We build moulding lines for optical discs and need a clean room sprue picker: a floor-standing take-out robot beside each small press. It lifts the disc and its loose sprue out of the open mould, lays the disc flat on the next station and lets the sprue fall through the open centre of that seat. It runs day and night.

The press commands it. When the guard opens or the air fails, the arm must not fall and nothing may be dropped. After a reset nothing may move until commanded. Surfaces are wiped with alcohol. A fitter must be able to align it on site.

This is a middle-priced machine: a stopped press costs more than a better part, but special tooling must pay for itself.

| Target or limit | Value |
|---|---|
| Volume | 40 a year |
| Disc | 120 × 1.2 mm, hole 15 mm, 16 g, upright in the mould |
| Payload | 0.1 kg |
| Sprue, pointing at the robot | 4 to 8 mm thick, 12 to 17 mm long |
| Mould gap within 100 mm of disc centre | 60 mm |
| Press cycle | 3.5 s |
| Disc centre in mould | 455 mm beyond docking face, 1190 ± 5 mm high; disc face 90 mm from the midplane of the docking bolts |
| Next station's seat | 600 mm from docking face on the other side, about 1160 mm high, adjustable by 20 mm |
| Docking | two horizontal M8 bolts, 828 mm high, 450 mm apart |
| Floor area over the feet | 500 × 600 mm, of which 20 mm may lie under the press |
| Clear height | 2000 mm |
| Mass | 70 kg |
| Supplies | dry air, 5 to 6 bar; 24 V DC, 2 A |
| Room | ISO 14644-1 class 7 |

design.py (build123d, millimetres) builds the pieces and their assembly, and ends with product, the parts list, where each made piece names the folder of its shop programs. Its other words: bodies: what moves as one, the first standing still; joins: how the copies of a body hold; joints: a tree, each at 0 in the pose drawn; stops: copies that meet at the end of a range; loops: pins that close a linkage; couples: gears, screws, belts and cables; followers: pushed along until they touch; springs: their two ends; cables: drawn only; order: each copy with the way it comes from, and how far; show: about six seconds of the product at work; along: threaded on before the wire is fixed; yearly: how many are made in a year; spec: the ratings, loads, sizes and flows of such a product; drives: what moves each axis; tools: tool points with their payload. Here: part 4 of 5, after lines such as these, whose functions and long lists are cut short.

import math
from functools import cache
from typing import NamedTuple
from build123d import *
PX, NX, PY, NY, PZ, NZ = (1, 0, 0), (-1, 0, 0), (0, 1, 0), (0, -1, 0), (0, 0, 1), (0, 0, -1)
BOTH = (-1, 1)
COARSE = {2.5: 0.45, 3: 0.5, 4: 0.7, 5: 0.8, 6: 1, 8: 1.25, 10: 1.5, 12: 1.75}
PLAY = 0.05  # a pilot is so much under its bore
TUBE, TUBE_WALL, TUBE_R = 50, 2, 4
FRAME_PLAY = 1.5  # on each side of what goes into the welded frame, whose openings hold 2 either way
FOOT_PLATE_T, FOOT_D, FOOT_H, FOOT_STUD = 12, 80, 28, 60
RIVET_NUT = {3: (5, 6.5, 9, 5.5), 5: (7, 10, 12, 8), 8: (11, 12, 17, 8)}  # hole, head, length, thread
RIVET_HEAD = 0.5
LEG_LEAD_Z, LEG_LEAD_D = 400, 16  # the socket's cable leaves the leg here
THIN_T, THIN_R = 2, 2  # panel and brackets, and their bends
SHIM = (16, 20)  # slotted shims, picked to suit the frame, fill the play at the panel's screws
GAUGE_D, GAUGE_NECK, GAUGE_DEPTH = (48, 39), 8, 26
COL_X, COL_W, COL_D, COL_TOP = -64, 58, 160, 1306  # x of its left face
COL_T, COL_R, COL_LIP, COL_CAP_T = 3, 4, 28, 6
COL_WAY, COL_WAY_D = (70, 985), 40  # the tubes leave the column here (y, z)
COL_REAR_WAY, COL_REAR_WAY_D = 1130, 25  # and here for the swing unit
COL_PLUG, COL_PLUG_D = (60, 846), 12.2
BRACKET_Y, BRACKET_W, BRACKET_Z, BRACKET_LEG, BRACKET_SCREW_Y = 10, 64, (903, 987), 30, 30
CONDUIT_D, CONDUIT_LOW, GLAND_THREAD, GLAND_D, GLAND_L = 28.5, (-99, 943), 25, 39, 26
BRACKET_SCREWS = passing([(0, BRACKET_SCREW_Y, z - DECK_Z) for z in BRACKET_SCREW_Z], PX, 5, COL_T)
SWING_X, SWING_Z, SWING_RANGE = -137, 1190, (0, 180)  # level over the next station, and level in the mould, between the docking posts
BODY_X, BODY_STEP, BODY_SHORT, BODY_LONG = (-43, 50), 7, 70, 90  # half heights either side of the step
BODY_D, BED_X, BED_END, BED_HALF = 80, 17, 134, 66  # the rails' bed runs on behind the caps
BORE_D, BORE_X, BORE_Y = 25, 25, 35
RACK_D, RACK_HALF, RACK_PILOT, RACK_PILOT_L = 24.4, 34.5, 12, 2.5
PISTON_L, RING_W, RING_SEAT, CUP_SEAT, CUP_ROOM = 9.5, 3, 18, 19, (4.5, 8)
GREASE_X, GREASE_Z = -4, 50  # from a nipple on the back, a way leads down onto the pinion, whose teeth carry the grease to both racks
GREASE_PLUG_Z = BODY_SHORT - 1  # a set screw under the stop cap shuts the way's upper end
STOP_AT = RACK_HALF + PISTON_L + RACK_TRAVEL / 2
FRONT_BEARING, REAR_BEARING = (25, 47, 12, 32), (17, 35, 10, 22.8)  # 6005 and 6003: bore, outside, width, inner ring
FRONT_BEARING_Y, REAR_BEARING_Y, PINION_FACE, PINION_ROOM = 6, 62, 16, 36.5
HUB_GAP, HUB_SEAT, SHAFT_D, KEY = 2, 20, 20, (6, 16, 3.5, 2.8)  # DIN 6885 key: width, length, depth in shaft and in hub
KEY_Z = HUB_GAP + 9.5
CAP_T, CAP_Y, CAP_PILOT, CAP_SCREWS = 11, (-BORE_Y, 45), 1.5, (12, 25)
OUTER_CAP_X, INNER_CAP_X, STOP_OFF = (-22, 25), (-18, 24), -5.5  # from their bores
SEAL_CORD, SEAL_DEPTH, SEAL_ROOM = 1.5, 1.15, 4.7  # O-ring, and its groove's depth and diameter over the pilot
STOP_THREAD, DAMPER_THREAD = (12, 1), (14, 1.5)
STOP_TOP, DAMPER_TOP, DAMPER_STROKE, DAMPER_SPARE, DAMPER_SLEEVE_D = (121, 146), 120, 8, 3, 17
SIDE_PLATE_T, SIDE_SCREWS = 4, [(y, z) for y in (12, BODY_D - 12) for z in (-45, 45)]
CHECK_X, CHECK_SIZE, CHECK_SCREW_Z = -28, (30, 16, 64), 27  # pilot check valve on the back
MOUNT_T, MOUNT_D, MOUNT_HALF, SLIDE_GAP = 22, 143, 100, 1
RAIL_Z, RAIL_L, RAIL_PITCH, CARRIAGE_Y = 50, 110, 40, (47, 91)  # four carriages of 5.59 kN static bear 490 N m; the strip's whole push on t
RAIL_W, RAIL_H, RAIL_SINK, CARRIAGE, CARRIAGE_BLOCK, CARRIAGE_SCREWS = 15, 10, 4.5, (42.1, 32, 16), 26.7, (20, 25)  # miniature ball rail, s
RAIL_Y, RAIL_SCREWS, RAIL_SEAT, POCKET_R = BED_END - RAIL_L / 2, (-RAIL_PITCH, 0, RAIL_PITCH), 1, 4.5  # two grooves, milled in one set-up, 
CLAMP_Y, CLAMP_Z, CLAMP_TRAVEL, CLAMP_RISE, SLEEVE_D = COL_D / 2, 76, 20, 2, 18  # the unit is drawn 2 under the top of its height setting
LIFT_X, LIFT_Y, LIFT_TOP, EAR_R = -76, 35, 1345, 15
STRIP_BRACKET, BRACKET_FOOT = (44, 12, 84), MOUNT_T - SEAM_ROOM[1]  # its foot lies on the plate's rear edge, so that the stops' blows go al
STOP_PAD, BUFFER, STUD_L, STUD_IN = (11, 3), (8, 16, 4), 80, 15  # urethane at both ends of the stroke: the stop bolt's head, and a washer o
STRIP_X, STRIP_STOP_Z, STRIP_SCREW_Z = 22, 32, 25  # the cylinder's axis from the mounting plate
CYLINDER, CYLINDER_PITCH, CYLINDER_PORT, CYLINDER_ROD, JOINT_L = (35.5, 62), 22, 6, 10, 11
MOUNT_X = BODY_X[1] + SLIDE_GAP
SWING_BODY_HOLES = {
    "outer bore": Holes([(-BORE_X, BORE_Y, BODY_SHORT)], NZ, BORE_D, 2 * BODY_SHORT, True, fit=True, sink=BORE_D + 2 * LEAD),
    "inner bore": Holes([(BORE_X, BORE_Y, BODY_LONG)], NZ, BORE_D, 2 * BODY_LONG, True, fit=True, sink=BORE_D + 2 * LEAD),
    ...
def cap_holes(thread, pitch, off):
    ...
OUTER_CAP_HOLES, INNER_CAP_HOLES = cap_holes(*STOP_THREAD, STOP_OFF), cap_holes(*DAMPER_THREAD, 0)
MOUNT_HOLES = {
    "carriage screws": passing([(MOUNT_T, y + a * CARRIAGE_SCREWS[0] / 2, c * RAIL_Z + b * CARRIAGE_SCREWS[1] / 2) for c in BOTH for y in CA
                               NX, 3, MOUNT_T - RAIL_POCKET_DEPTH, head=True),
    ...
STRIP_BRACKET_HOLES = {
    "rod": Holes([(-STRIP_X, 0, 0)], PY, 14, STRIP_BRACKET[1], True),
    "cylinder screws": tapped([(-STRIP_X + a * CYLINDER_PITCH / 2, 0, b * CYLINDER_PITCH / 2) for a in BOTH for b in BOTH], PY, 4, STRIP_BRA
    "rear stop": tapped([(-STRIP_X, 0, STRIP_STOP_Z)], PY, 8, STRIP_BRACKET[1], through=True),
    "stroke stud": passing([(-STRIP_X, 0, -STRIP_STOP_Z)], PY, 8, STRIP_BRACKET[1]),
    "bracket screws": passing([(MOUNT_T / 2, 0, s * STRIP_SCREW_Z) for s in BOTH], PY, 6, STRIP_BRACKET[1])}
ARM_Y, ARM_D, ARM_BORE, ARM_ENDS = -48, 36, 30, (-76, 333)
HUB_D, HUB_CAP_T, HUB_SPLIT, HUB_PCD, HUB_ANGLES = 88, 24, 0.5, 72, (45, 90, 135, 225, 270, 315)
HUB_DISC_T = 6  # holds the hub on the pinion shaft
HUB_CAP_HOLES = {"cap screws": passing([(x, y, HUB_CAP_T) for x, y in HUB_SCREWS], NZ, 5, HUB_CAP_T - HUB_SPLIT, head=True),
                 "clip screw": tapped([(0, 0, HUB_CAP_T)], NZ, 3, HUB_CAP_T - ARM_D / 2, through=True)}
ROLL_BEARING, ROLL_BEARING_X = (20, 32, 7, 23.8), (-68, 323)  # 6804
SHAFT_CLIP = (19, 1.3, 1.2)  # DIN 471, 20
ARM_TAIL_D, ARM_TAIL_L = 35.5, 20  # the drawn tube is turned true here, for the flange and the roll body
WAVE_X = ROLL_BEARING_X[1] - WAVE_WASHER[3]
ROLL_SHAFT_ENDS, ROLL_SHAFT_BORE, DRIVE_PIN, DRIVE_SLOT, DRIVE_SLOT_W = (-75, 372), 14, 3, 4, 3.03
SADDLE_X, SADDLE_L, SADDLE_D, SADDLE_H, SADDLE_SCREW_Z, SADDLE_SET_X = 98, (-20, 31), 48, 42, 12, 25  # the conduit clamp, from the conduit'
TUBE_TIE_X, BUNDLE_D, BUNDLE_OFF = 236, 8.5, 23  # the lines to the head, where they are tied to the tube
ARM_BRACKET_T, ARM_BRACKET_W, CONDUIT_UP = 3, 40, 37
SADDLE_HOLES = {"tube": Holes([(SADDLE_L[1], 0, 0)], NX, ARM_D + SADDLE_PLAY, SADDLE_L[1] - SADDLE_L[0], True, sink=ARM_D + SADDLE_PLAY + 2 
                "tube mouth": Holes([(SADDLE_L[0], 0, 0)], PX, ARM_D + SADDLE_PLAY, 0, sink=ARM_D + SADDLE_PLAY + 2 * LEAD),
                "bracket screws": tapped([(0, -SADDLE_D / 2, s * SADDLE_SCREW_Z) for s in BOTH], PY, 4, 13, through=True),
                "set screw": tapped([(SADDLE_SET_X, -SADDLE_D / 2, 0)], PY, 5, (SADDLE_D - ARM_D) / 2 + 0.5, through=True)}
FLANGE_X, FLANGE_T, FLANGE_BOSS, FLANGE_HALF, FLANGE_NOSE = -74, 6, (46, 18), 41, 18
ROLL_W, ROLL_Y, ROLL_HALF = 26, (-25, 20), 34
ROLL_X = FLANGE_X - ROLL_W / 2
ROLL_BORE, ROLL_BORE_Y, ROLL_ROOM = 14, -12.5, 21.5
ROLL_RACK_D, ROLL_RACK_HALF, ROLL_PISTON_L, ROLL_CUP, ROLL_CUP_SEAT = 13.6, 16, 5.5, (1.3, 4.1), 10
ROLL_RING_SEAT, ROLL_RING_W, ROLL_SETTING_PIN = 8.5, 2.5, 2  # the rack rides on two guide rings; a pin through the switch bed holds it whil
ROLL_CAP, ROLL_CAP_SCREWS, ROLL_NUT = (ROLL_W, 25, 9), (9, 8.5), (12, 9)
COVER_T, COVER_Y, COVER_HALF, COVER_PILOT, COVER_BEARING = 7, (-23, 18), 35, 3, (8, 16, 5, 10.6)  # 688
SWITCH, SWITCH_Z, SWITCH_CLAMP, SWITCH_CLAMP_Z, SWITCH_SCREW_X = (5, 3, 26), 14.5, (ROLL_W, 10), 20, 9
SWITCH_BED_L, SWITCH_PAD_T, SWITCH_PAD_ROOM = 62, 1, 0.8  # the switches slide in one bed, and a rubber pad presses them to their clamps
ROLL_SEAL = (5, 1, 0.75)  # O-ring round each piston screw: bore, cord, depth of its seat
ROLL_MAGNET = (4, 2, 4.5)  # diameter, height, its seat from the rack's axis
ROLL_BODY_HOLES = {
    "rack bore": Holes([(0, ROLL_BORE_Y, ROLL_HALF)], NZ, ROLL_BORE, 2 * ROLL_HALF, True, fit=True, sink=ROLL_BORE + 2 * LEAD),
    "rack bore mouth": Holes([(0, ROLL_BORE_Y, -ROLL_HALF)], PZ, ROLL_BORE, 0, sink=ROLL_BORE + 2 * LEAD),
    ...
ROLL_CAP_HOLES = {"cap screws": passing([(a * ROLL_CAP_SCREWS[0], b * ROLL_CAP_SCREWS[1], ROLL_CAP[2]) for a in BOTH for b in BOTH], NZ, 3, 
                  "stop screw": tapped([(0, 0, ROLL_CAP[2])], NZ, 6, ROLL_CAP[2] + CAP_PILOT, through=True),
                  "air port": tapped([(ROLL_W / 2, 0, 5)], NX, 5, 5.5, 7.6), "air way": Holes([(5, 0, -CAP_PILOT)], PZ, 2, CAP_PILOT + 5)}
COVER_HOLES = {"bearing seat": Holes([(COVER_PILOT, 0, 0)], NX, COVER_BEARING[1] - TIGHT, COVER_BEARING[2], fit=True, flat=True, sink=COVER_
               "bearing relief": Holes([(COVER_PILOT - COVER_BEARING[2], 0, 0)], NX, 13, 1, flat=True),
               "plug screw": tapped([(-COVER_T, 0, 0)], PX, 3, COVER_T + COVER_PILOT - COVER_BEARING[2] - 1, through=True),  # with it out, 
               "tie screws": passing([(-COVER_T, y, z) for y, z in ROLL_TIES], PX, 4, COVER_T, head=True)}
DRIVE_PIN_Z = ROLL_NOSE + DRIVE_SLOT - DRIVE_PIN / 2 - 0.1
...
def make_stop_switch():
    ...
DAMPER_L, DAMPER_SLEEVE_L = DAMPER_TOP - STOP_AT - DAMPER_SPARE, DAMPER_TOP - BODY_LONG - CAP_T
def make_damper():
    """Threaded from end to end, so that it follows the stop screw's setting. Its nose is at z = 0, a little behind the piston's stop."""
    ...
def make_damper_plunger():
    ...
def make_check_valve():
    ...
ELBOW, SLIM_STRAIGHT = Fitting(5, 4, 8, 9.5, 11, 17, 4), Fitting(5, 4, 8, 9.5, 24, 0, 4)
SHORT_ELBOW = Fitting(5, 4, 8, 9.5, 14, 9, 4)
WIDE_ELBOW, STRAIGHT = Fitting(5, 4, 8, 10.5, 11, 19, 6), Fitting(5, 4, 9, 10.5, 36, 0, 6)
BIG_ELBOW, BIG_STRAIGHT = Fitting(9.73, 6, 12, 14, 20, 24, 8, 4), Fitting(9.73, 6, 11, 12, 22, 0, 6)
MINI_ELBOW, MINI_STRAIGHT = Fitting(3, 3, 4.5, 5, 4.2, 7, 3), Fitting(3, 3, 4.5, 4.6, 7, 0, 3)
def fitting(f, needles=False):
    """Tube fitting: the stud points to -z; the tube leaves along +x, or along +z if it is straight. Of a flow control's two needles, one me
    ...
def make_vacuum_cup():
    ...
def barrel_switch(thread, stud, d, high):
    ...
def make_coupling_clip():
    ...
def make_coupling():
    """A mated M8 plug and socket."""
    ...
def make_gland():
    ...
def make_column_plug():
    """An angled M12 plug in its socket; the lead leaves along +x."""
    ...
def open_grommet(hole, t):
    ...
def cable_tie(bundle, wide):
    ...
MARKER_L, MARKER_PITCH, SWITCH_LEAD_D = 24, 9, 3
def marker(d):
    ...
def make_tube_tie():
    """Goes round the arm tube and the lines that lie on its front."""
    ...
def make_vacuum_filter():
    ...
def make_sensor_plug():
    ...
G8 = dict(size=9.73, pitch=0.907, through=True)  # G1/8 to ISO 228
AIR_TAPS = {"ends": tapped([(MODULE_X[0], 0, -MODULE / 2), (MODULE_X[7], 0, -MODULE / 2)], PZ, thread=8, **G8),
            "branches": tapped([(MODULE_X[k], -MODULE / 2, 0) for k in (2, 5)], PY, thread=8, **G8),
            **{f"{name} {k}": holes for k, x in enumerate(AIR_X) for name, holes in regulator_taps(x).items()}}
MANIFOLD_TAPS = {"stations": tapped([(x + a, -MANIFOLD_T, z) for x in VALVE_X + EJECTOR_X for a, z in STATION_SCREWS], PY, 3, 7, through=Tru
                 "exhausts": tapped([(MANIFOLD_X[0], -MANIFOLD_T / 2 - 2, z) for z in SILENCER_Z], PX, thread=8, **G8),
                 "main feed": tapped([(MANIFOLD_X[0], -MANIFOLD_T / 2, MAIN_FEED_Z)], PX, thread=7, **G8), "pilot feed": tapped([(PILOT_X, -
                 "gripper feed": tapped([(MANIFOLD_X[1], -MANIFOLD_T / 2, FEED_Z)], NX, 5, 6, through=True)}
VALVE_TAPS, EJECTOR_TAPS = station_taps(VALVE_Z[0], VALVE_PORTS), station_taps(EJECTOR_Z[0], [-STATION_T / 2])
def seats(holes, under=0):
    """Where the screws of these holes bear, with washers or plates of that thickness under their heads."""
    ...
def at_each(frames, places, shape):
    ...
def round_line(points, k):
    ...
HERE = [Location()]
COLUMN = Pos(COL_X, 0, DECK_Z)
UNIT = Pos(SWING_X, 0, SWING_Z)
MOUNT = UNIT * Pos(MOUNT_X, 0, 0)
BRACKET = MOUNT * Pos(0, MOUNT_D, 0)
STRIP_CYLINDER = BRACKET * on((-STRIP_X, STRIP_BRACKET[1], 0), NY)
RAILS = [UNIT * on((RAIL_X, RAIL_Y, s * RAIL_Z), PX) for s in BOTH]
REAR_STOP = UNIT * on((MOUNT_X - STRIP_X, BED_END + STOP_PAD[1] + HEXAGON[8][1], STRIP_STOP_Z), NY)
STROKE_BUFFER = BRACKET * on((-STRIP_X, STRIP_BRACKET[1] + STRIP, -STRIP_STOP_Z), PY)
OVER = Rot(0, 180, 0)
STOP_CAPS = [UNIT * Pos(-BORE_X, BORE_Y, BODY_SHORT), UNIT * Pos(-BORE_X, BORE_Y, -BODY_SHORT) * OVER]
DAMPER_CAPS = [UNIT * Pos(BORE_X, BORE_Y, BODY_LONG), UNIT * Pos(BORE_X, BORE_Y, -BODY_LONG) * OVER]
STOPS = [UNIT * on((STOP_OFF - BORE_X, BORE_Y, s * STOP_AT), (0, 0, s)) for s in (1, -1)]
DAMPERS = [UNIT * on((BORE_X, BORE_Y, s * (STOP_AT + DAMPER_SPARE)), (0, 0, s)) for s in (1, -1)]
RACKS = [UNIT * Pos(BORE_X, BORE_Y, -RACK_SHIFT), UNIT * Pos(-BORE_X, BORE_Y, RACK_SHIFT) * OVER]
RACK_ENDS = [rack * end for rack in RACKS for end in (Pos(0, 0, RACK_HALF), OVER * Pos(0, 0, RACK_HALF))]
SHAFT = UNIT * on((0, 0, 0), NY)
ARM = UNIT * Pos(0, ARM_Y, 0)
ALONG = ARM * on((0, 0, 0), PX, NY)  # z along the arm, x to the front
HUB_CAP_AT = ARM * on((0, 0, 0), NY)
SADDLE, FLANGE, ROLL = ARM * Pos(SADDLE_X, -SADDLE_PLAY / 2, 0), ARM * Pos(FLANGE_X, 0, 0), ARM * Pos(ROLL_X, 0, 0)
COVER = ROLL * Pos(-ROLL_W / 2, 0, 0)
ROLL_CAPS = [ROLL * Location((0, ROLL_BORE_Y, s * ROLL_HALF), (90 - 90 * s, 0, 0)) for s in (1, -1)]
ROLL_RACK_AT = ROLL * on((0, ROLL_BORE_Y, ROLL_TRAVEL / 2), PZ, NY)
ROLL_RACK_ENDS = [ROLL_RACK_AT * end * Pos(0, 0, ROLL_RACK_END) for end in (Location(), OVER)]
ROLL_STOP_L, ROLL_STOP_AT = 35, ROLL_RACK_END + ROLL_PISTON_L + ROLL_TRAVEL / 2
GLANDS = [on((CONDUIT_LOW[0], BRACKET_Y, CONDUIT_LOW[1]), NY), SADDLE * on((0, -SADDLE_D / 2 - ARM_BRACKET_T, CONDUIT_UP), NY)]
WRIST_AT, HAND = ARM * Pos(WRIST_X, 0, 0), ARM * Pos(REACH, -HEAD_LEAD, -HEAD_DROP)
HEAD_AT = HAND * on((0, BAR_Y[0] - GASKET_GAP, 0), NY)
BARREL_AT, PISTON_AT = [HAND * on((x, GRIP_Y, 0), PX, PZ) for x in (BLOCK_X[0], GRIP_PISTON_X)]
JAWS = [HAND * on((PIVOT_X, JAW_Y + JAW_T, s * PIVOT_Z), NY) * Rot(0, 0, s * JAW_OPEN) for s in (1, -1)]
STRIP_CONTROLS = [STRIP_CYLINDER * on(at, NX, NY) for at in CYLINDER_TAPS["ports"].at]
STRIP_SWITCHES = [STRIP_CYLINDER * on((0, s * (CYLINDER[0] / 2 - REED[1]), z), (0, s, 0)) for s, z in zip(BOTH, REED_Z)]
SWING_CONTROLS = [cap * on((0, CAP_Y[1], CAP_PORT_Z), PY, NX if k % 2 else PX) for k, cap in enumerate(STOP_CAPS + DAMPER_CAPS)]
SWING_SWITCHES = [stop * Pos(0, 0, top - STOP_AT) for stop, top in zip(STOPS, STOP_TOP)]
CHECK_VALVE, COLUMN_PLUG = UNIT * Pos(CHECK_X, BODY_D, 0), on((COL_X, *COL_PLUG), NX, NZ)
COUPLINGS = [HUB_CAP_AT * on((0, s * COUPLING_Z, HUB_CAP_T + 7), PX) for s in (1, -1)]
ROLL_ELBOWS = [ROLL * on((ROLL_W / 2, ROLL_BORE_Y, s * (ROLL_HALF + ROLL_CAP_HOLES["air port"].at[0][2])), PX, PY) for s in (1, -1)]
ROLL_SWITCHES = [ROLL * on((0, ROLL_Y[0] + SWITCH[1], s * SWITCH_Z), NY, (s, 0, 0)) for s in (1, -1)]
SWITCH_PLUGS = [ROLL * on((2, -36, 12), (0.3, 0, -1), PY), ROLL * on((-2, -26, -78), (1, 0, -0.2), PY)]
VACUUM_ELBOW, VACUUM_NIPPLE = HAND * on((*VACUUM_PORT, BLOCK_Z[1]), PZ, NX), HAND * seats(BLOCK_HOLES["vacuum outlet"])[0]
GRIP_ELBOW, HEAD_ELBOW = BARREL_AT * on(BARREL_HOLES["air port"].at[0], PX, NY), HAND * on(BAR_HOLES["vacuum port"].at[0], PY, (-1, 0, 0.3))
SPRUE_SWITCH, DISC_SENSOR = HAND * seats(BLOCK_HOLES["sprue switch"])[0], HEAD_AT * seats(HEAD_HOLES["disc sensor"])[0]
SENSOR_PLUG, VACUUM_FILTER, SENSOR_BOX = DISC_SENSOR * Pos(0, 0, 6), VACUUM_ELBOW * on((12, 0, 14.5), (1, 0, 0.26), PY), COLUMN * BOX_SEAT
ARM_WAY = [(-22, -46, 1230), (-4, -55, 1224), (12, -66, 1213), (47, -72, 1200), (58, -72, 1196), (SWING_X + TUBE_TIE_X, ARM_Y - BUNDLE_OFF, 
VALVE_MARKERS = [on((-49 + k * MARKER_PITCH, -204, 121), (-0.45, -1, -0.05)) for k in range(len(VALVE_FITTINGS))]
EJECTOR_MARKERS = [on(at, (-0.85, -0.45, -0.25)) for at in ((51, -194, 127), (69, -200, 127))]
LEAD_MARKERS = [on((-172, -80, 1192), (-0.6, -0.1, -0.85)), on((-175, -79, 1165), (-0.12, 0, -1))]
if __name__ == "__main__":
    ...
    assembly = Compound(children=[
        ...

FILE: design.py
        on((COL_X + COL_W / 2, COL_D, COL_REAR_WAY), NY) * open_grommet(COL_REAR_WAY_D, COL_T),  # Rear grommet-1
        COLUMN_PLUG * make_column_plug(),  # Column plug-1
        on((COL_X + COL_T, *COL_PLUG), PX) * nut(12, 16, 4),  # Column plug nut-1
        Pos(COL_X, BRACKET_Y, 0) * make_conduit_bracket(),  # Conduit bracket-1
        *at_each([COLUMN], seats(BRACKET_SCREWS, THIN_T), button_screw(5, 12)),  # Conduit bracket screw
        *at_each([COLUMN], [on((COL_T, y, z), PX) for _, y, z in BRACKET_SCREWS.at], nut(5)),  # Conduit bracket nut
        *at_each(GLANDS, HERE, make_gland()),  # Conduit gland
        *[gland * on((0, 0, -t), NZ) * nut(GLAND_THREAD, 30, 6) for gland, t in zip(GLANDS, (THIN_T, ARM_BRACKET_T))],  # Gland nut

        MOUNT * make_mounting_plate(),  # Mounting plate-1
        *[on((COL_X + COL_T, CLAMP_Y, SWING_Z + s * CLAMP_Z), PX) * make_clamp_sleeve() for s in BOTH],  # Clamp sleeve
        *[on((COL_X + COL_W + 1, CLAMP_Y, SWING_Z + s * CLAMP_Z), PX) * ring(*WASHER[10]) for s in BOTH],  # Clamp washer
        *[on((COL_X + COL_W + 1 + WASHER[10][2], CLAMP_Y, SWING_Z + s * CLAMP_Z), PX) * socket_screw(10, 80) for s in BOTH],  # Clamp screw
        Pos(LIFT_X, LIFT_Y, LIFT_TOP) * hexagon_bolt(10, 75),  # Height screw-1
        Pos(LIFT_X, LIFT_Y, COL_TOP) * nut(10),  # Height nut-1
        Pos(LIFT_X, LIFT_Y, SWING_Z + MOUNT_HALF) * nut(10),  # Height lock nut-1
        *at_each(RAILS, HERE, make_rail()),  # Rail
        *at_each(RAILS, [Pos(y - RAIL_Y, 0, 0) for y in CARRIAGE_Y], make_carriage()),  # Carriage
        *[rail * Pos(y - RAIL_Y, 0, 0) * seats(inlet)[0] * make_carriage_nipple() for rail, inlet in zip(RAILS, CARRIAGE_INLETS.values()) for y in CARRIAGE_Y],  # Carriage nipple
        *at_each([UNIT], seats(SWING_BODY_HOLES["rail screws"], RAIL_H - RAIL_SINK), socket_screw(3, 12)),  # Rail screw
        *at_each([MOUNT], seats(MOUNT_HOLES["carriage screws"]), socket_screw(3, 8)),  # Carriage screw
        BRACKET * make_strip_bracket(),  # Strip bracket-1
        *at_each([MOUNT], seats(MOUNT_HOLES["bracket screws"], STRIP_BRACKET[1]), socket_screw(6, 25)),  # Strip bracket screw
        STRIP_CYLINDER * make_strip_cylinder(),  # Strip cylinder-1
        STRIP_CYLINDER * make_strip_rod(),  # Strip rod-1
        *at_each([STRIP_CYLINDER], seats(CYLINDER_SCREWS), socket_screw(4, 70)),  # Cylinder screw
        *at_each(STRIP_CONTROLS, HERE, fitting(ELBOW, True)),  # Strip flow control
        *at_each(STRIP_SWITCHES, HERE, slim_switch(*REED)),  # Strip switch
        UNIT * on((MOUNT_X - STRIP_X, BED_END, 0), PY) * make_floating_joint(),  # Floating joint-1
        REAR_STOP * hexagon_bolt(8, 30),  # Rear stop-1
        REAR_STOP * Pos(0, 0, HEXAGON[8][1]) * dowel(*STOP_PAD),  # Rear stop pad-1
        BRACKET * on((-STRIP_X, STRIP_BRACKET[1], STRIP_STOP_Z), PY) * nut(8),  # Rear stop nut-1
        UNIT * on((MOUNT_X - STRIP_X, BED_END - STUD_IN + STUD_L, -STRIP_STOP_Z), PY) * set_screw(8, STUD_L, False),  # Stroke stud-1
        UNIT * on((MOUNT_X - STRIP_X, BED_END, -STRIP_STOP_Z), PY) * nut(8),  # Stroke nut-1
        *[STROKE_BUFFER * Pos(0, 0, BUFFER[2] + WASHER[8][2] + k * HEXAGON[8][2]) * nut(8) for k in (0, 1)],  # Stroke nut
        STROKE_BUFFER * Pos(0, 0, BUFFER[2]) * ring(*WASHER[8]),  # Stroke washer-1
        STROKE_BUFFER * ring(*BUFFER),  # Stroke buffer-1

        UNIT * make_swing_body(),  # Swing body-1
        UNIT * seats(SWING_BODY_HOLES["grease nipple"])[0] * make_gear_nipple(),  # Gear nipple-1
        UNIT * Pos(GREASE_X, BORE_Y, GREASE_PLUG_Z) * set_screw(8, 8),  # Grease way plug-1
        UNIT * on((BODY_X[0] - SIDE_PLATE_T, 0, 0), PX) * make_side_plate(),  # Side plate-1
        *at_each([UNIT], seats(SWING_BODY_HOLES["side plate screws"], SIDE_PLATE_T), button_screw(4, 10)),  # Side plate screw
        STOP_CAPS[0] * make_stop_cap_top(),  # Stop cap top-1
        STOP_CAPS[1] * make_stop_cap_bottom(),  # Stop cap bottom-1
        DAMPER_CAPS[0] * make_damper_cap_top(),  # Damper cap top-1
        DAMPER_CAPS[1] * make_damper_cap_bottom(),  # Damper cap bottom-1
        *at_each(STOP_CAPS + DAMPER_CAPS, [Pos(0, 0, SEAL_DEPTH / 2)], o_ring(26)),  # Swing cap seal
        *at_each(STOP_CAPS + DAMPER_CAPS, seats(OUTER_CAP_HOLES["cap screws"]), socket_screw(5, 16)),  # Swing cap screw
        *at_each(SWING_CONTROLS, HERE, fitting(SLIM_STRAIGHT, True)),  # Swing flow control
        STOPS[0] * stop_screw(STOP_TOP[0]),  # Upper stop screw-1
        STOPS[1] * stop_screw(STOP_TOP[1]),  # Lower stop screw-1
        *at_each(STOPS, [Pos(0, 0, BODY_SHORT + CAP_T - STOP_AT)], nut(12, *STOP_NUT)),  # Stop seal nut
        *at_each(SWING_SWITCHES, HERE, make_stop_switch()),  # Swing switch
        *at_each(DAMPERS, HERE, make_damper()),  # Damper
        *at_each(DAMPER_CAPS, [Pos(0, 0, CAP_T)], ring(DAMPER_THREAD[0], DAMPER_SLEEVE_D, DAMPER_SLEEVE_L, 0.3)),  # Damper sleeve nut
        *[damper * Pos(0, 0, -out - DAMPER_SPARE) * make_damper_plunger() for damper, out in zip(DAMPERS, (DAMPER_STROKE, 0))],  # Damper plunger
        CHECK_VALVE * make_check_valve(),  # Pilot check valve-1
        *at_each([UNIT], seats(SWING_BODY_HOLES["check valve screws"], CHECK_SIZE[1]), socket_screw(4, 25)),  # Check valve screw
        *at_each(RACKS, HERE, make_swing_rack()),  # Swing rack
        *at_each(RACK_ENDS, HERE, make_swing_piston()),  # Swing piston
        *at_each(RACK_ENDS, HERE, make_support_ring()),  # Support ring
        *at_each(RACK_ENDS, [Pos(0, 0, CUP_ROOM[0])], u_cup(BORE_D, CUP_SEAT, 3)),  # Swing piston seal
        *at_each(RACK_ENDS, [Pos(0, 0, PISTON_L)], sunk_screw(5, 20)),  # Piston screw
        *at_each(RACK_ENDS, [Pos(0, 0, RACK_PILOT_L + SEAL_DEPTH / 2)], o_ring(RACK_PILOT - 2 * SEAL_CORD)),  # Piston screw seal
        SHAFT * make_swing_pinion(),  # Swing pinion-1
        UNIT * on((0, FRONT_BEARING_Y, 0), PY) * outer_ring(FRONT_BEARING),  # Front bearing outer-1
        UNIT * on((0, FRONT_BEARING_Y, 0), PY) * inner_ring(FRONT_BEARING),  # Front bearing inner-1
        UNIT * on((0, REAR_BEARING_Y, 0), PY) * outer_ring(REAR_BEARING),  # Rear bearing outer-1
        UNIT * on((0, REAR_BEARING_Y, 0), PY) * inner_ring(REAR_BEARING),  # Rear bearing inner-1
        UNIT * on((0, FRONT_BEARING_Y, 0), NY) * make_bore_circlip(),  # Bearing circlip-1

        SHAFT * on((SHAFT_D / 2 - KEY[2], 0, KEY_Z), PX, PZ) * make_key(),  # Hub key-1

        SHAFT * Pos(0, 0, HUB_GAP) * make_hub(),  # Hub-1
        SHAFT * Pos(0, 0, HUB_GAP + HUB_SEAT) * make_hub_disc(),  # Hub disc-1
        SHAFT * Pos(0, 0, HUB_GAP + HUB_SEAT + HUB_DISC_T) * sunk_screw(8, 20),  # Hub screw-1
        HUB_CAP_AT * make_hub_cap(),  # Hub cap-1
        *at_each([HUB_CAP_AT], seats(HUB_CAP_HOLES["cap screws"]), socket_screw(5, 30)),  # Hub cap screw
        HUB_CAP_AT * Pos(0, 0, HUB_CAP_T) * make_coupling_clip(),  # Coupling clip-1
        HUB_CAP_AT * Pos(0, 0, HUB_CAP_T + 2) * button_screw(3, 6),  # Clip screw-1
        *at_each(COUPLINGS, HERE, make_coupling()),  # Switch coupling
        *at_each(LEAD_MARKERS, HERE, marker(SWITCH_LEAD_D)),  # Lead marker
        ALONG * make_arm_tube(),  # Arm tube-1
        *[round_line(ARM_WAY, k) * cable_tie(BUNDLE_D, 2.5) for k in (2, 3, 4, 7, 8)],  # Arm tie
        ALONG * Pos(0, 0, TUBE_TIE_X) * make_tube_tie(),  # Tube tie-1
        SADDLE * make_conduit_clamp(),  # Conduit clamp-1
        ARM * on((SADDLE_X + SADDLE_SET_X, -ARM_D / 2 - 6, 0), NY) * set_screw(5, 6),  # Conduit clamp screw-1
        SADDLE * on((0, -SADDLE_D / 2, 0), NY) * make_arm_bracket(),  # Arm bracket-1
        *at_each([SADDLE], seats(SADDLE_HOLES["bracket screws"], ARM_BRACKET_T), button_screw(4, 10)),  # Arm bracket screw
        FLANGE * make_tail_flange(),  # Tail flange-1
        FLANGE * on((FLANGE_BOSS[1] - 4, ARM_TAIL_D / 2 + 5, 0), PY) * set_screw(4, 5),  # Flange screw-1
        ALONG * make_roll_shaft(),  # Roll shaft-1
        *at_each([ALONG], [Pos(0, 0, x) for x in ROLL_BEARING_X], outer_ring(ROLL_BEARING)),  # Roll bearing outer
        *at_each([ALONG], [Pos(0, 0, x) for x in ROLL_BEARING_X], inner_ring(ROLL_BEARING)),  # Roll bearing inner
        *at_each([ALONG], [Pos(0, 0, ROLL_BEARING_X[0] - SHAFT_CLIP[2]), Pos(0, 0, ROLL_BEARING_X[1] + ROLL_BEARING[2])], make_shaft_circlip()),  # Roll circlip
        ALONG * Pos(0, 0, WAVE_X) * make_wave_washer(),  # Wave washer-1
        ROLL * make_roll_body(),  # Roll body-1
        *at_each(ROLL_CAPS, HERE, make_roll_cap()),  # Roll cap
        *at_each(ROLL_CAPS, [Pos(0, 0, SEAL_DEPTH / 2)], o_ring(15)),  # Roll cap seal
        *at_each(ROLL_CAPS, seats(ROLL_CAP_HOLES["cap screws"]), socket_screw(3, 12)),  # Roll cap screw
        *at_each(ROLL_CAPS, [Pos(0, 0, ROLL_STOP_AT - ROLL_HALF + ROLL_STOP_L)], set_screw(6, ROLL_STOP_L)),  # Roll stop screw
        *at_each(ROLL_CAPS, [Pos(0, 0, ROLL_CAP[2])], ring(6, *ROLL_NUT, 0.8)),  # Roll seal nut
        *at_each(ROLL_ELBOWS, HERE, fitting(ELBOW)),  # Roll elbow
        ROLL * on((0, ROLL_Y[0] + SWITCH[1] + (SWITCH_PAD_ROOM + SWITCH_PAD_T) / 2, 0), NY) * make_switch_pad(),  # Switch pad-1
        *at_each(ROLL_SWITCHES, HERE, slim_switch(*SWITCH)),  # Roll switch
        *at_each(SWITCH_PLUGS, HERE, make_switch_plug()),  # Switch plug
        *[ROLL * on((0, ROLL_Y[0], s * SWITCH_CLAMP_Z), NY) * make_switch_clamp() for s in BOTH],  # Switch clamp
        *at_each([ROLL], seats(ROLL_BODY_HOLES["switch clamp screws"], THIN_T), button_screw(3, 6)),  # Switch clamp screw
        ROLL_RACK_AT * make_roll_rack(),  # Roll rack-1
        *at_each(ROLL_RACK_ENDS, [Pos(0, 0, -ROLL_RING_W)], make_roll_guide_ring()),  # Roll guide ring
        *at_each(ROLL_RACK_ENDS, HERE, make_roll_piston()),  # Roll piston
        *at_each(ROLL_RACK_ENDS, [Pos(0, 0, ROLL_PISTON_L)], sunk_screw(3, 12)),  # Roll piston screw
        *at_each(ROLL_RACK_ENDS, [Pos(0, 0, ROLL_SEAL[2] / 2)], o_ring(*ROLL_SEAL[:2])),  # Roll screw seal
        *at_each(ROLL_RACK_ENDS, [Pos(0, 0, ROLL_CUP[0])], u_cup(ROLL_BORE, ROLL_CUP_SEAT, 2.4)),  # Roll piston seal
        ROLL_RACK_AT * on((ROLL_MAGNET[2], 0, 0), PX) * dowel(*ROLL_MAGNET[:2], 0.1),  # Roll magnet-1
        ALONG * Pos(0, 0, ROLL_X) * make_roll_pinion(),  # Roll pinion-1
        ALONG * on((0, -10, ROLL_X + DRIVE_PIN_Z), PY) * dowel(DRIVE_PIN, 20),  # Drive pin-1
        COVER * make_roll_cover(),  # Roll cover-1
        COVER * on((COVER_PILOT, 0, 0), NX) * outer_ring(COVER_BEARING),  # Cover bearing outer-1
        COVER * on((COVER_PILOT, 0, 0), NX) * inner_ring(COVER_BEARING),  # Cover bearing inner-1
        *at_each([COVER], seats(COVER_HOLES["tie screws"]), socket_screw(4, 35)),  # Roll tie screw
        COVER * seats(COVER_HOLES["plug screw"])[0] * button_screw(3, 4),  # Cover plug screw-1

        WRIST_AT * make_wrist_clamp(),  # Wrist clamp-1
        WRIST_AT * Rot(180, 0, 0) * make_wrist_cap(),  # Wrist cap-1
        HAND * Pos(0, 0, BLOCK_Z[1]) * make_wrist_plate(),  # Wrist plate-1
        *at_each([WRIST_AT * Rot(180, 0, 0)], seats(WRIST_HOLES["clamp screws"]), socket_screw(4, 45)),  # Wrist screw
        *at_each([WRIST_AT], seats(WRIST_HOLES["clamp screws"], WRIST_PLATE_T), nut(4)),  # Wrist nut
        HAND * make_end_block(),  # End block-1
        *at_each([HAND], seats(BLOCK_HOLES["plate screws"], WRIST_PLATE_T), sunk_screw(4, 12)),  # End block screw
        *at_each([HAND], seats(BLOCK_HOLES["spare holes"]), sunk_screw(3, 6)),  # Block plug screw
        VACUUM_ELBOW * fitting(SHORT_ELBOW),  # Vacuum elbow-1
        VACUUM_NIPPLE * fitting(MINI_STRAIGHT),  # Vacuum nipple-1
        SPRUE_SWITCH * barrel_switch(5, SPRUE_STUD, 9, 9),  # Sprue switch-1
        BARREL_AT * make_grip_barrel(),  # Grip barrel-1
        GRIP_ELBOW * fitting(MINI_ELBOW),  # Mini elbow-1
        PISTON_AT * make_grip_piston(),  # Grip piston-1
        PISTON_AT * Pos(0, 0, GRIP_CUP[1]) * OVER * u_cup(GRIP_BORE, GRIP_PISTON.grooves[0][0], 2.2),  # Grip piston seal-1
        PISTON_AT * Pos(0, 0, GRIP_HEAD + GRIP_NOSE) * ring(GRIP_ROD_D + PLAY, 6.5, 2),  # Grip magnet-1
        PISTON_AT * Pos(0, 0, GRIP_HEAD) * make_grip_spring(),  # Grip spring-1
        HAND * on((GRIP_ROD_X, GRIP_Y, 0), PX) * make_grip_rod(),  # Grip rod-1
        HAND * make_bar(),  # Bar-1
        *at_each([HAND], seats(BAR_HOLES["block screws"]), socket_screw(4, 16)),  # Bar screw
        HAND * make_grip_link(),  # Grip link-1
        *[HAND * on((LINK_PIN_X, LINK_Y[2], s * PIVOT_Z), NY) * dowel(LINK_PIN_D, LINK_PIN_L, 0.2) for s in (1, -1)],  # Link pin
        JAWS[0] * make_jaw(),  # Jaw-1
        JAWS[1] * make_lower_jaw(),  # Lower jaw-1
        *[HAND * on((PIVOT_X, BAR_Y[0], s * PIVOT_Z), PY) * dowel(PIVOT_D, PIVOT_L) for s in (1, -1)],  # Jaw pivot
        HAND * make_gripper_cover(),  # Gripper cover-1
        *at_each([HAND], seats(BAR_HOLES["guide screws"]), ring(*LARGE_WASHER)),  # Guide washer
        *at_each([HAND], seats(BAR_HOLES["guide screws"], LARGE_WASHER[2]), socket_screw(3, 10)),  # Guide screw
        HAND * on((0, BAR_Y[0] + (GASKET_T - GASKET_GAP) / 2, 0), NY) * make_head_gasket(),  # Head gasket-1
        HEAD_AT * make_head(),  # Head-1
        *at_each([HAND], seats(BAR_HOLES["head screws"]), sunk_screw(2.5, 12)),  # Head screw
        *at_each([HEAD_AT], seats(HEAD_HOLES["cups"]), make_vacuum_cup()),  # Vacuum cup
        DISC_SENSOR * barrel_switch(3, 3, 5, 6),  # Disc sensor-1
        SENSOR_PLUG * make_sensor_plug(),  # Disc sensor plug-1
        VACUUM_FILTER * make_vacuum_filter(),  # Vacuum filter-1
        HEAD_ELBOW * fitting(MINI_ELBOW),  # Mini elbow-2
    ])


# ---- The product
STAINLESS, ALUMINIUM, ALLOY_STEEL, JAW_STEEL, ACETAL = "stainless steel 304", "aluminium 6061-T6", "alloy steel 42CrMo4", "stainless steel 420", "acetal (POM)"
BRUSHED, CLEAR_ANODISED, RED, BLACK = "stainless steel", "aluminium", "#b8262e anodised aluminium", "#1d1d20 anodised aluminium"
BLACK_PLASTIC, WHITE_PLASTIC, GREY_PLASTIC, BLUE, AMBER = "black plastic", "#ecebe4 plastic", "#a4a8a3 plastic", "#3c9be8 plastic", "#b9ab62 plastic"
GREY_LEAD = "#6b6e70 plastic"
MANY = {}


def female(table):
    return [{"male": False, "d": h.d, "pitch": h.pitch, "from": list(seat.position), "to": list(Vector(at) + Vector(h.way) * h.thread)}
            for h in table.values() if h.thread for at, seat in zip(h.at, seats(h))]


def thread(male, d, start, end, pitch=0):
    return [{"male": male, "d": d, "pitch": pitch or COARSE[d], "from": [0, 0, start], "to": [0, 0, end]}]


def made(name, material, finish, count=1, **more):
    MANY[name] = count
    return name, {"folder": name.lower().replace(" ", "_"), "material": material, "finish": finish, **more}


def standard(name, size, count=1, finish=BRUSHED, **more):
    MANY[name] = count
    return name, {"bought": size, "finish": finish, **more}


def unit(name, sold_as, material, finish, grams, count=1, **more):
    return standard(name, sold_as, count, finish, material=material, grams=grams, **more)


def air_fitting(name, sold_as, f, finish, grams, count=1):
    return unit(name, sold_as, "brass", finish, grams, count, threads=thread(True, f.thread, 0, -f.stud, G8["pitch"] if f.thread == G8["size"] else 0))


def each(*names):
    """All copies of these pieces; a name with its number stands for itself."""
    return [copy for name in names for copy in ([f"{name}-{k + 1}" for k in range(MANY[name])] if name in MANY else [name])]


def some(name, *numbers):
    return [f"{name}-{k}" for k in numbers]


AIR_SET = "modular air preparation set G1/8: shut-off, 5 um filter regulator, 24 V 2 W soft-start and dump valve, pressure switch, gripper regulator"
SLIDE_UNIT, CYLINDER_UNIT = "profile rail and carriage miniature 15, standard, with side grease inlets, two on a rail of 110, 4.61 kN", "short-stroke double-acting air cylinder, bore 20, stroke 25, with switch grooves"
DAMPER_UNIT, FOOT_UNIT = "shock absorber for pressure chambers M14 x 1.5, stroke 8, 15 J, with return spring", "levelling foot M12 x 60, base 80, 500 kg"
SWING_VALVE_UNIT, VALVE_UNIT = [f"5/3 plug-in solenoid valve, {centre} centre, two coils at one end, external pilot, manual override, 18 wide, 24 V 1 W" for centre in ("exhaust", "closed")]
EJECTOR_UNIT = "plug-in vacuum ejector with non-return valve, release pulse and vacuum switch, 18 wide, 24 V 1 W"
STOP_UNIT = "stop bolt M8 x 30 with a bonded urethane head, 90 Shore A"
SENSOR_UNIT = "side-looking reflex sensor M3 with angled plug, 24 V"
PIECES = dict([
    *[made(name, STAINLESS, BRUSHED, count) for name, count in (
        ("Front post", 1), ("Rear post", 1), ("Front leg", 1), ("Rear leg", 1), ("Cross rail", 3), ("Air rail", 1), ("Side rail", 3), ("Connector rail", 1), ("Docking sleeve", 2),
        ("Post cap", 2), ("Foot plate", 4), ("Deck", 1),
        ("Valve panel", 1), ("Regulator hanger", 2), ("Column front", 1), ("Column rear", 1), ("Column cap", 1), ("Column angle", 2), ("Conduit bracket", 1))],
    *[made(name, ALUMINIUM, CLEAR_ANODISED, count) for name, count in (
        ("Swing piston", 4), ("Hub", 1), ("Hub cap", 1), ("Arm tube", 1), ("Roll shaft", 1), ("Conduit clamp", 1), ("Arm bracket", 1),
        ("Tail flange", 1), ("Wrist cap", 1), ("Wrist plate", 1), ("Head", 1), ("Gripper cover", 1))],
    *[made(name, ALUMINIUM, BLACK, threads=female(INNER_CAP_HOLES)) for name in ("Damper cap top", "Damper cap bottom")],
    *[made(name, ALUMINIUM, BLACK, count) for name, count in (("Side plate", 1), ("Roll body", 1), ("Switch clamp", 2))],
    *[made(name, ALUMINIUM, CLEAR_ANODISED, threads=female(holes)) for name, holes in (("Mounting plate", MOUNT_HOLES), ("Strip bracket", STRIP_BRACKET_HOLES), ("Wrist clamp", WRIST_TAPS))],
    *[made(name, ALUMINIUM, BLACK, threads=female(cap_holes(*STOP_THREAD, s * STOP_OFF))) for name, s in (("Stop cap top", 1), ("Stop cap bottom", -1))],
    made("Roll cap", ALUMINIUM, BLACK, 2, threads=female(ROLL_CAP_HOLES)), made("Swing body", ALUMINIUM, RED, threads=female(SWING_BODY_HOLES)), made("Roll cover", ALUMINIUM, RED),
    made("Bar", "aluminium 7075-T6", CLEAR_ANODISED), made("Switch pad", "silicone", "grey rubber"),
    made("Clamp sleeve", "stainless steel 303", BRUSHED, 2), made("Hub disc", "stainless steel 303", BRUSHED),
    made("Swing pinion", ALLOY_STEEL, "steel"), made("Swing rack", ALLOY_STEEL, "steel", 2), made("Roll pinion", ALLOY_STEEL, "steel"), made("Roll rack", ALLOY_STEEL, "steel"),
    made("Roll piston", "brass C360", "brass", 2), made("Support ring", ACETAL, WHITE_PLASTIC, 4), made("Jaw", JAW_STEEL, BRUSHED), made("Head gasket", "silicone", "grey rubber"), made("Grip spring", STAINLESS, BRUSHED),
    made("End block", ALUMINIUM, CLEAR_ANODISED, threads=female({"barrel": BLOCK_HOLES["barrel"]})),
    made("Grip barrel", ALUMINIUM, CLEAR_ANODISED, threads=thread(True, BARREL_THREAD[0], 2, BARREL_THREAD[2], BARREL_THREAD[1])),
    made("Grip piston", "brass C360", "brass", threads=female(GRIP_PISTON_HOLES)), made("Grip link", "brass C360", "nickel", threads=female(LINK_HOLES)),
    made("Grip rod", STAINLESS, BRUSHED, threads=thread(True, GRIP_ROD_D, 0, GRIP_ROD_IN + 1) + thread(True, GRIP_ROD_D, GRIP_ROD_L - GRIP_ROD_IN - 1, GRIP_ROD_L)),
    made("Lower jaw", JAW_STEEL, BRUSHED), made("Roll guide ring", ACETAL, WHITE_PLASTIC, 2),

    *[standard(*row) for row in (
        ("Foot nut", "ISO4032 M12", 4), ("Cover washer", "ISO7089 M8", 4), ("Cover screw", "ISO4762 M8x20", 4), ("Duct washer", "ISO7089 M5"), ("Duct screw", "ISO7380 M5x16"),
        ("Docking bolt", "ISO4017 M8x120"), ("Docking washer", "ISO7089 M8"), ("Docking nut", "ISO4032 M8", 2), ("Socket screw", "ISO7380 M3x12", 4),
        ("Connector screw", "ISO7380 M5x16", 2), ("Panel screw", "ISO7380 M5x16", 4), ("Manifold screw", "ISO4762 M5x40", 4), ("Manifold nut", "ISO4032 M5", 4), ("Valve screw", "ISO4762 M3x30", 12),
        ("Terminal rail screw", "ISO7380 M4x8", 2), ("Terminal rail nut", "ISO4032 M4", 2), ("Hanger screw", "ISO4762 M5x16", 4), ("Regulator screw", "ISO7380 M5x10", 4),
        ("Deck bolt", "ISO7380 M8x25", 4), ("Deck washer", "ISO7089 M8", 4), ("Deck nut", "ISO4032 M8", 4), ("Column washer", "ISO7089 M8", 4), ("Column bolt", "ISO4762 M8x20", 4),
        ("Column nut", "ISO4032 M8", 4), ("Conduit bracket screw", "ISO7380 M5x12", 2), ("Conduit bracket nut", "ISO4032 M5", 2), ("Clamp washer", "ISO7089 M10", 2), ("Clamp screw", "ISO4762 M10x80", 2),
        ("Height screw", "ISO4017 M10x75"), ("Height nut", "ISO4032 M10"), ("Height lock nut", "ISO4032 M10", 1, "blackened steel"), ("Rail screw", "ISO4762 M3x12", 6),
        ("Carriage screw", "ISO4762 M3x8", 16), ("Strip bracket screw", "ISO4762 M6x25", 2), ("Cylinder screw", "ISO4762 M4x70", 4), ("Stroke washer", "ISO7089 M8"),
        ("Rear stop nut", "ISO4032 M8"), ("Stroke stud", "ROD M8x80"), ("Stroke nut", "ISO4032 M8", 3), ("Side plate screw", "ISO7380 M4x10", 4),
        ("Swing cap seal", "ORING 26x1.5", 4, "black rubber"), ("Swing cap screw", "ISO4762 M5x16", 16, "blackened steel"), ("Check valve screw", "ISO4762 M4x25", 2), ("Grease way plug", "ISO4026 M8x8"), ("Piston screw", "ISO10642 M5x20", 4),
        ("Front bearing outer", "BEARING 6005"), ("Front bearing inner", "BEARING 6005"), ("Rear bearing outer", "BEARING 6003"), ("Rear bearing inner", "BEARING 6003"),
        ("Sensor box screw", "ISO4762 M4x30", 2), ("Sensor box nut", "ISO4032 M4", 2), ("Piston screw seal", "ORING 9x1.5", 4, "black rubber"), ("Roll screw seal", "ORING 5x1", 2, "black rubber"),
        ("Hub screw", "ISO10642 M8x20"), ("Hub cap screw", "ISO4762 M5x30", 6), ("Clip screw", "ISO7380 M3x6"), ("Conduit clamp screw", "ISO4026 M5x6"), ("Arm bracket screw", "ISO7380 M4x10", 2, "blackened steel"),
        ("Flange screw", "ISO4026 M4x5"), ("Roll bearing outer", "BEARING 6804", 2), ("Roll bearing inner", "BEARING 6804", 2), ("Roll cap seal", "ORING 15x1.5", 2, "black rubber"),
        ("Roll cap screw", "ISO4762 M3x12", 8), ("Roll stop screw", "ISO4026 M6x35", 2), ("Switch clamp screw", "ISO7380 M3x6", 4), ("Roll magnet", "MAGNET 4x2"),
        ("Roll piston screw", "ISO10642 M3x12", 2), ("Drive pin", "ISO2338 3x20"),
        ("Cover bearing outer", "BEARING 688"), ("Cover bearing inner", "BEARING 688"), ("Roll tie screw", "ISO4762 M4x35", 2), ("Wrist screw", "ISO4762 M4x45", 4), ("Wrist nut", "ISO4032 M4", 4),
        ("End block screw", "ISO10642 M4x12", 3), ("Bar screw", "ISO4762 M4x16", 2),
        ("Guide screw", "ISO4762 M3x10", 2), ("Head screw", "ISO10642 M2.5x12", 3), ("Cover plug screw", "ISO7380 M3x4"), ("Block plug screw", "ISO10642 M3x6", 3, "blackened steel"))],

    unit("Foot stud", FOOT_UNIT, "stainless steel", BRUSHED, 90, 4, threads=thread(True, 12, 0, FOOT_STUD)), unit("Foot base", FOOT_UNIT, "pa6", BLACK_PLASTIC, 45, 4),
    *[unit(name, f"blind rivet nut M{d}, reduced head, sheet 0.5-3, stainless", "stainless steel", BRUSHED, grams, count, threads=thread(False, d, RIVET_HEAD - RIVET_NUT[d][2], RIVET_HEAD - RIVET_NUT[d][2] + RIVET_NUT[d][3]))
      for name, d, grams, count in (("Cover rivet nut", 8, 5, 4), ("Rivet nut", 5, 1.5, 11), ("Socket rivet nut", 3, 0.6, 4))],
    unit("Wiring duct", "slotted wiring duct 44 x 22, cut to 718", "pvc", GREY_PLASTIC, 95), unit("Tie mount", "self-adhesive cable tie mount 13 x 19", "pa6", WHITE_PLASTIC, 1, 2),
    unit("Panel shim", f"slotted shim for M5, {SHIM[0]} x {SHIM[1]} x {FRAME_PLAY}, stainless, from a set of 0.5 to 3", "stainless steel", BRUSHED, 2.9, 4),
    unit("Interface socket", "keyed flange socket, 37 pins, 50 V 3 A", "pbt", BLACK_PLASTIC, 28),
    unit("Manifold", "valve manifold, 8 stations in two supply zones, with external pilot port, wiring channel and two blanking plates", "aluminium", CLEAR_ANODISED, 1150, threads=female(MANIFOLD_TAPS)),
    unit("Swing valve", SWING_VALVE_UNIT, "aluminium", CLEAR_ANODISED, 50, threads=female(VALVE_TAPS)), unit("Swing valve coil", SWING_VALVE_UNIT, "pbt", BLACK_PLASTIC, 45),
    unit("Valve", VALVE_UNIT, "aluminium", CLEAR_ANODISED, 50, 3, threads=female(VALVE_TAPS)), unit("Valve coil", VALVE_UNIT, "pbt", BLACK_PLASTIC, 45, 3),
    unit("Ejector", EJECTOR_UNIT, "aluminium", CLEAR_ANODISED, 95, 2, threads=female(EJECTOR_TAPS)), unit("Ejector coil", EJECTOR_UNIT, "pbt", BLACK_PLASTIC, 45, 2),
    unit("Silencer", "angled exhaust silencer G1/8", "hdpe", WHITE_PLASTIC, 12, 2, threads=thread(True, G8["size"], 0, -6, G8["pitch"])),
    air_fitting("Valve fitting", "long straight push-in fitting M5, 6 mm tube", STRAIGHT, BLACK_PLASTIC, 6, 7), air_fitting("Ejector elbow", "banjo push-in elbow M5, 4 mm tube", ELBOW, BLACK_PLASTIC, 4, 2),
    air_fitting("Feed elbow", "banjo push-in elbow G1/8, 8 mm tube", BIG_ELBOW, WHITE_PLASTIC, 14, 3), air_fitting("Gripper feed elbow", "banjo push-in elbow M5, 6 mm tube", WIDE_ELBOW, BLACK_PLASTIC, 5),
    air_fitting("Main feed elbow", "banjo push-in elbow G1/8, 8 mm tube", BIG_ELBOW, BLACK_PLASTIC, 14), air_fitting("Port plug", "blanking plug M5 with seal", STRAIGHT, "nickel", 2),
    unit("Tube connector", "rectangular multi-connector, 10 ways, with inserts for 6, 4 and 3 mm tube", "pbt", GREY_PLASTIC, 55),
    air_fitting("Air inlet", "straight push-in fitting G1/8, 8 mm tube", BIG_STRAIGHT, BLACK_PLASTIC, 10), air_fitting("Air outlet", "straight push-in fitting G1/8, 6 mm tube", BIG_STRAIGHT, WHITE_PLASTIC, 10),
    air_fitting("Strip flow control", "lockable dual flow control elbow, meter-in and meter-out, M5, 4 mm tube", ELBOW, "nickel", 12, 2),
    air_fitting("Swing flow control", "lockable straight dual flow control, meter-in and meter-out, M5, 4 mm tube", SLIM_STRAIGHT, "nickel", 12, 4),
    air_fitting("Roll elbow", "throttling push-in elbow M5, 4 mm tube", ELBOW, "nickel", 5, 2), air_fitting("Vacuum elbow", "short banjo push-in elbow M5, 4 mm tube", SHORT_ELBOW, BLACK_PLASTIC, 4),
    air_fitting("Vacuum nipple", "miniature straight fitting M3, 3 mm tube", MINI_STRAIGHT, "nickel", 0.7), air_fitting("Mini elbow", "miniature elbow M3, 3 mm tube", MINI_ELBOW, "nickel", 1, 2),
    unit("Terminal rail", "top-hat rail 35 x 7.5, cut to 180", "zinc steel", "zinc steel", 60), unit("Terminal strip", "clip-on terminal strip, 32 ways, fused 24 V 2 A", "pa6", GREY_PLASTIC, 190),
    unit("Safety relay", "clip-on two-channel safety relay 24 V 2 W, contacts 6 A", "pa6", "#e6c419 plastic", 180),
    unit("Air modules", AIR_SET, "aluminium", "#2b2d2e paint", 1250, threads=female(AIR_TAPS)), unit("Filter bowl", AIR_SET, "pc", "#77705f plastic", 35),
    unit("Dump valve pilot", AIR_SET, "aluminium", CLEAR_ANODISED, 60), unit("Pressure switch nipple", AIR_SET, "brass", "brass", 14),
    *[unit(f"{name} {part}", f"back-entry pressure gauge {d}, 0 to 10 bar, G1/8, black dial", material, finish, grams, **more) for name, d in zip(("Main", "Gripper"), GAUGE_D) for part, material, finish, grams, more in (
        ("gauge", "steel", "chrome", 70, {"threads": thread(True, G8["size"], 0, -8, G8["pitch"])}), ("dial", "aluminium", "black paint", 1.5, {}), ("pointer", "aluminium", "white paint", 0.2, {}))],
    *[unit(f"{name} trim", f"clip-on edge trim for 3 mm sheet, cut to {length}", "pvc", WHITE_PLASTIC, length / 30) for name, length in (("Front", 280), ("Rear", 72), ("Wall", 136))],
    unit("Trunk tie", "nylon tie, 3.6 wide, for a bundle of 26", "pa6", WHITE_PLASTIC, 0.5, 3, flexible=True),
    unit("Arm tie", "nylon tie, 2.5 wide, for a bundle of 8.5", "pa6", WHITE_PLASTIC, 0.2, 5, flexible=True),

    *[unit(f"{name} marker", f"marker sleeve, {MARKER_L} long, for a line of {d}", "pvc", WHITE_PLASTIC, d / 25, count) for name, d, count in (
        ("Valve tube", STRAIGHT.tube, len(VALVE_MARKERS)), ("Ejector tube", ELBOW.tube, len(EJECTOR_MARKERS)), ("Lead", SWITCH_LEAD_D, len(LEAD_MARKERS)))],
    unit("Tube tie", "nylon tie, 2.5 wide, 200 long", "pa6", WHITE_PLASTIC, 0.5, flexible=True), unit("Vacuum filter", "in-line vacuum filter, 4 mm tube", "pbt", WHITE_PLASTIC, 4),
    *[unit(f"{name} grommet", f"open rubber grommet for a hole of {d}, sheet {t}", "rubber", "black rubber", d / 14)
      for name, d, t in (("Column", COL_WAY_D, COL_T), ("Rear", COL_REAR_WAY_D, COL_T), ("Leg", LEG_LEAD_D, TUBE_WALL))],
    unit("Switch plug", "keyed in-line M5 plug and socket, 3 pins", "pbt", "#8fb583 plastic", 2, 2),
    unit("Column plug", "keyed M12 bulkhead socket with angled plug, 5 pins", "pbt", BLACK_PLASTIC, 22, threads=thread(True, 12, 0, -9, 1)),
    unit("Column plug nut", "panel nut M12 x 1", "brass", "nickel", 3, threads=thread(False, 12, 0, 4, 1)),
    unit("Conduit gland", "swivel conduit fitting M25 x 1.5 for corrugated conduit 28.5", "pa6", "#303134 plastic", 16, 2, threads=thread(True, GLAND_THREAD, 0, -11, 1.5)),
    unit("Gland nut", "gland lock nut M25 x 1.5", "pa6", GREY_PLASTIC, 3, 2, threads=thread(False, GLAND_THREAD, 0, 6, 1.5)),
    unit("Rail", SLIDE_UNIT, "bearing steel", "ground steel", 117, 2), unit("Carriage", SLIDE_UNIT, "bearing steel", "ground steel", 59, 4, threads=female(CARRIAGE_TAPS)),
    unit("Carriage nipple", "funnel-type grease nipple M3 for miniature carriages", "brass", "nickel", 0.5, 4, threads=thread(True, 3, 0, -3)),
    unit("Gear nipple", "grease nipple M6, DIN 71412 A, straight", "zinc steel", "zinc steel", 3.1, threads=thread(True, NIPPLE_D, 0, -NIPPLE_THREAD)),
    unit("Rear stop", STOP_UNIT, "stainless steel", BRUSHED, 17, threads=thread(True, 8, 0, -30)), unit("Rear stop pad", STOP_UNIT, "tpu", "black rubber", 0.3),
    unit("Stroke buffer", "urethane washer 8 x 16 x 4, 90 Shore A, self-adhesive", "tpu", "black rubber", 0.7),
    unit("Strip cylinder", CYLINDER_UNIT, "aluminium", CLEAR_ANODISED, 153, threads=female(CYLINDER_TAPS)), unit("Strip rod", CYLINDER_UNIT, "stainless steel", BRUSHED, 33, threads=female(ROD_TAP)),
    unit("Strip switch", "clip-in reed switch for a 5 mm groove, 24 V", "pbt", BLACK_PLASTIC, 3, 2), unit("Roll switch", "magnetic switch 5 x 3 x 26, 24 V", "pbt", WHITE_PLASTIC, 2, 2),
    unit("Floating joint", "floating rod joint M6, male at both ends", "steel", "zinc steel", 11, threads=thread(True, 6, 0, -9) + thread(True, 6, JOINT_L, JOINT_L + 9)),
    *[unit(name, f"hardened hollow stop screw M12 x 1, {top - STOP_AT:.0f} long, with switch pin", "steel", "blackened steel", grams,
           threads=thread(True, 12, 3, top - STOP_AT, 1) + thread(True, 8, top - STOP_AT, top - STOP_AT + 8, 1)) for name, top, grams in zip(("Upper stop screw", "Lower stop screw"), STOP_TOP, (42, 60))],
    unit("Stop seal nut", "sealing lock nut M12 x 1", "steel", "blackened steel", 4, 2, threads=thread(False, 12, 0, STOP_NUT[1], 1)),
    unit("Swing switch", "screw-on proximity switch for stop screws, 24 V", "stainless steel", BRUSHED, 24, 2, threads=thread(False, 8, 0, 10, 1)),
    unit("Damper", DAMPER_UNIT, "steel", "nickel", 45, 2, threads=thread(True, 14, 0, DAMPER_L, 1.5)), unit("Damper plunger", DAMPER_UNIT, "steel", "chrome", 8, 2),
    unit("Damper sleeve nut", "knurled sealing sleeve nut M14 x 1.5", "steel", "#7c857c paint", 11, 2, threads=thread(False, 14, 0, DAMPER_SLEEVE_L, 1.5)),
    unit("Pilot check valve", "double pilot check valve with manual release buttons, an inlet and two outlets in each of its two rows, 4 mm tube", "aluminium", CLEAR_ANODISED, 70),
    unit("Swing piston seal", "piston U-cup 25 x 19 x 3, NBR", "rubber NBR", "black rubber", 0.6, 4), unit("Roll piston seal", "piston U-cup 14 x 10 x 2.4, NBR", "rubber NBR", "black rubber", 0.2, 2),
    unit("Grip piston seal", "piston U-cup 12 x 8 x 2.2, NBR", "rubber NBR", "black rubber", 0.1), unit("Grip magnet", "ring magnet 6.5 x 3 x 2", "steel", "nickel", 0.4),
    unit("Bearing circlip", "bore circlip DIN 472 47 x 1.75, groove 49.5 x 1.85", "spring steel", "blackened steel", 7, flexible=True),
    unit("Roll circlip", "shaft circlip DIN 471 20 x 1.2, groove 19 x 1.3", "spring steel", "blackened steel", 1.3, 2, flexible=True),
    unit("Wave washer", "wave spring washer for bearing 6201, 31.6 x 26.4 x 0.4, 50 N", "spring steel", "bright steel", 0.74, flexible=True),
    unit("Hub key", "parallel key DIN6885 A 6 x 6 x 16, steel C45", "steel", "steel", 4.1), unit("Sensor box", "passive sensor distribution box, 8 keyed plugs, 24 V 2 A", "pbt", "#3a3c3e plastic", 85),
    unit("Coupling clip", "twin spring clip for M8 couplings", "pa6", "#1f6fe0 plastic", 3), unit("Switch coupling", "keyed M8 plug and socket, 3 pins", "pbt", BLACK_PLASTIC, 7, 2),
    *[unit(name, f"hardened dowel pin {d} m6 x {length}, steel, ISO 8734", "hardened steel, 60 HRC", "ground steel", grams, 2)
      for name, d, length, grams in (("Link pin", LINK_PIN_D, LINK_PIN_L, 0.23), ("Jaw pivot", PIVOT_D, PIVOT_L, 0.89))],
    unit("Guide washer", "large washer ISO7093 M3, 9 x 0.8, stainless", "stainless steel", BRUSHED, 0.35, 2),
    unit("Roll seal nut", "round sealing nut M6", "stainless steel", "nickel", 6, 2, threads=thread(False, 6, 0, ROLL_NUT[1])),
    unit("Sprue switch", "magnetic position switch M5 with side lead and a taught window, to 0.1 mm, 24 V", "stainless steel", "blackened steel", 3, threads=thread(True, 5, 0, -9)),
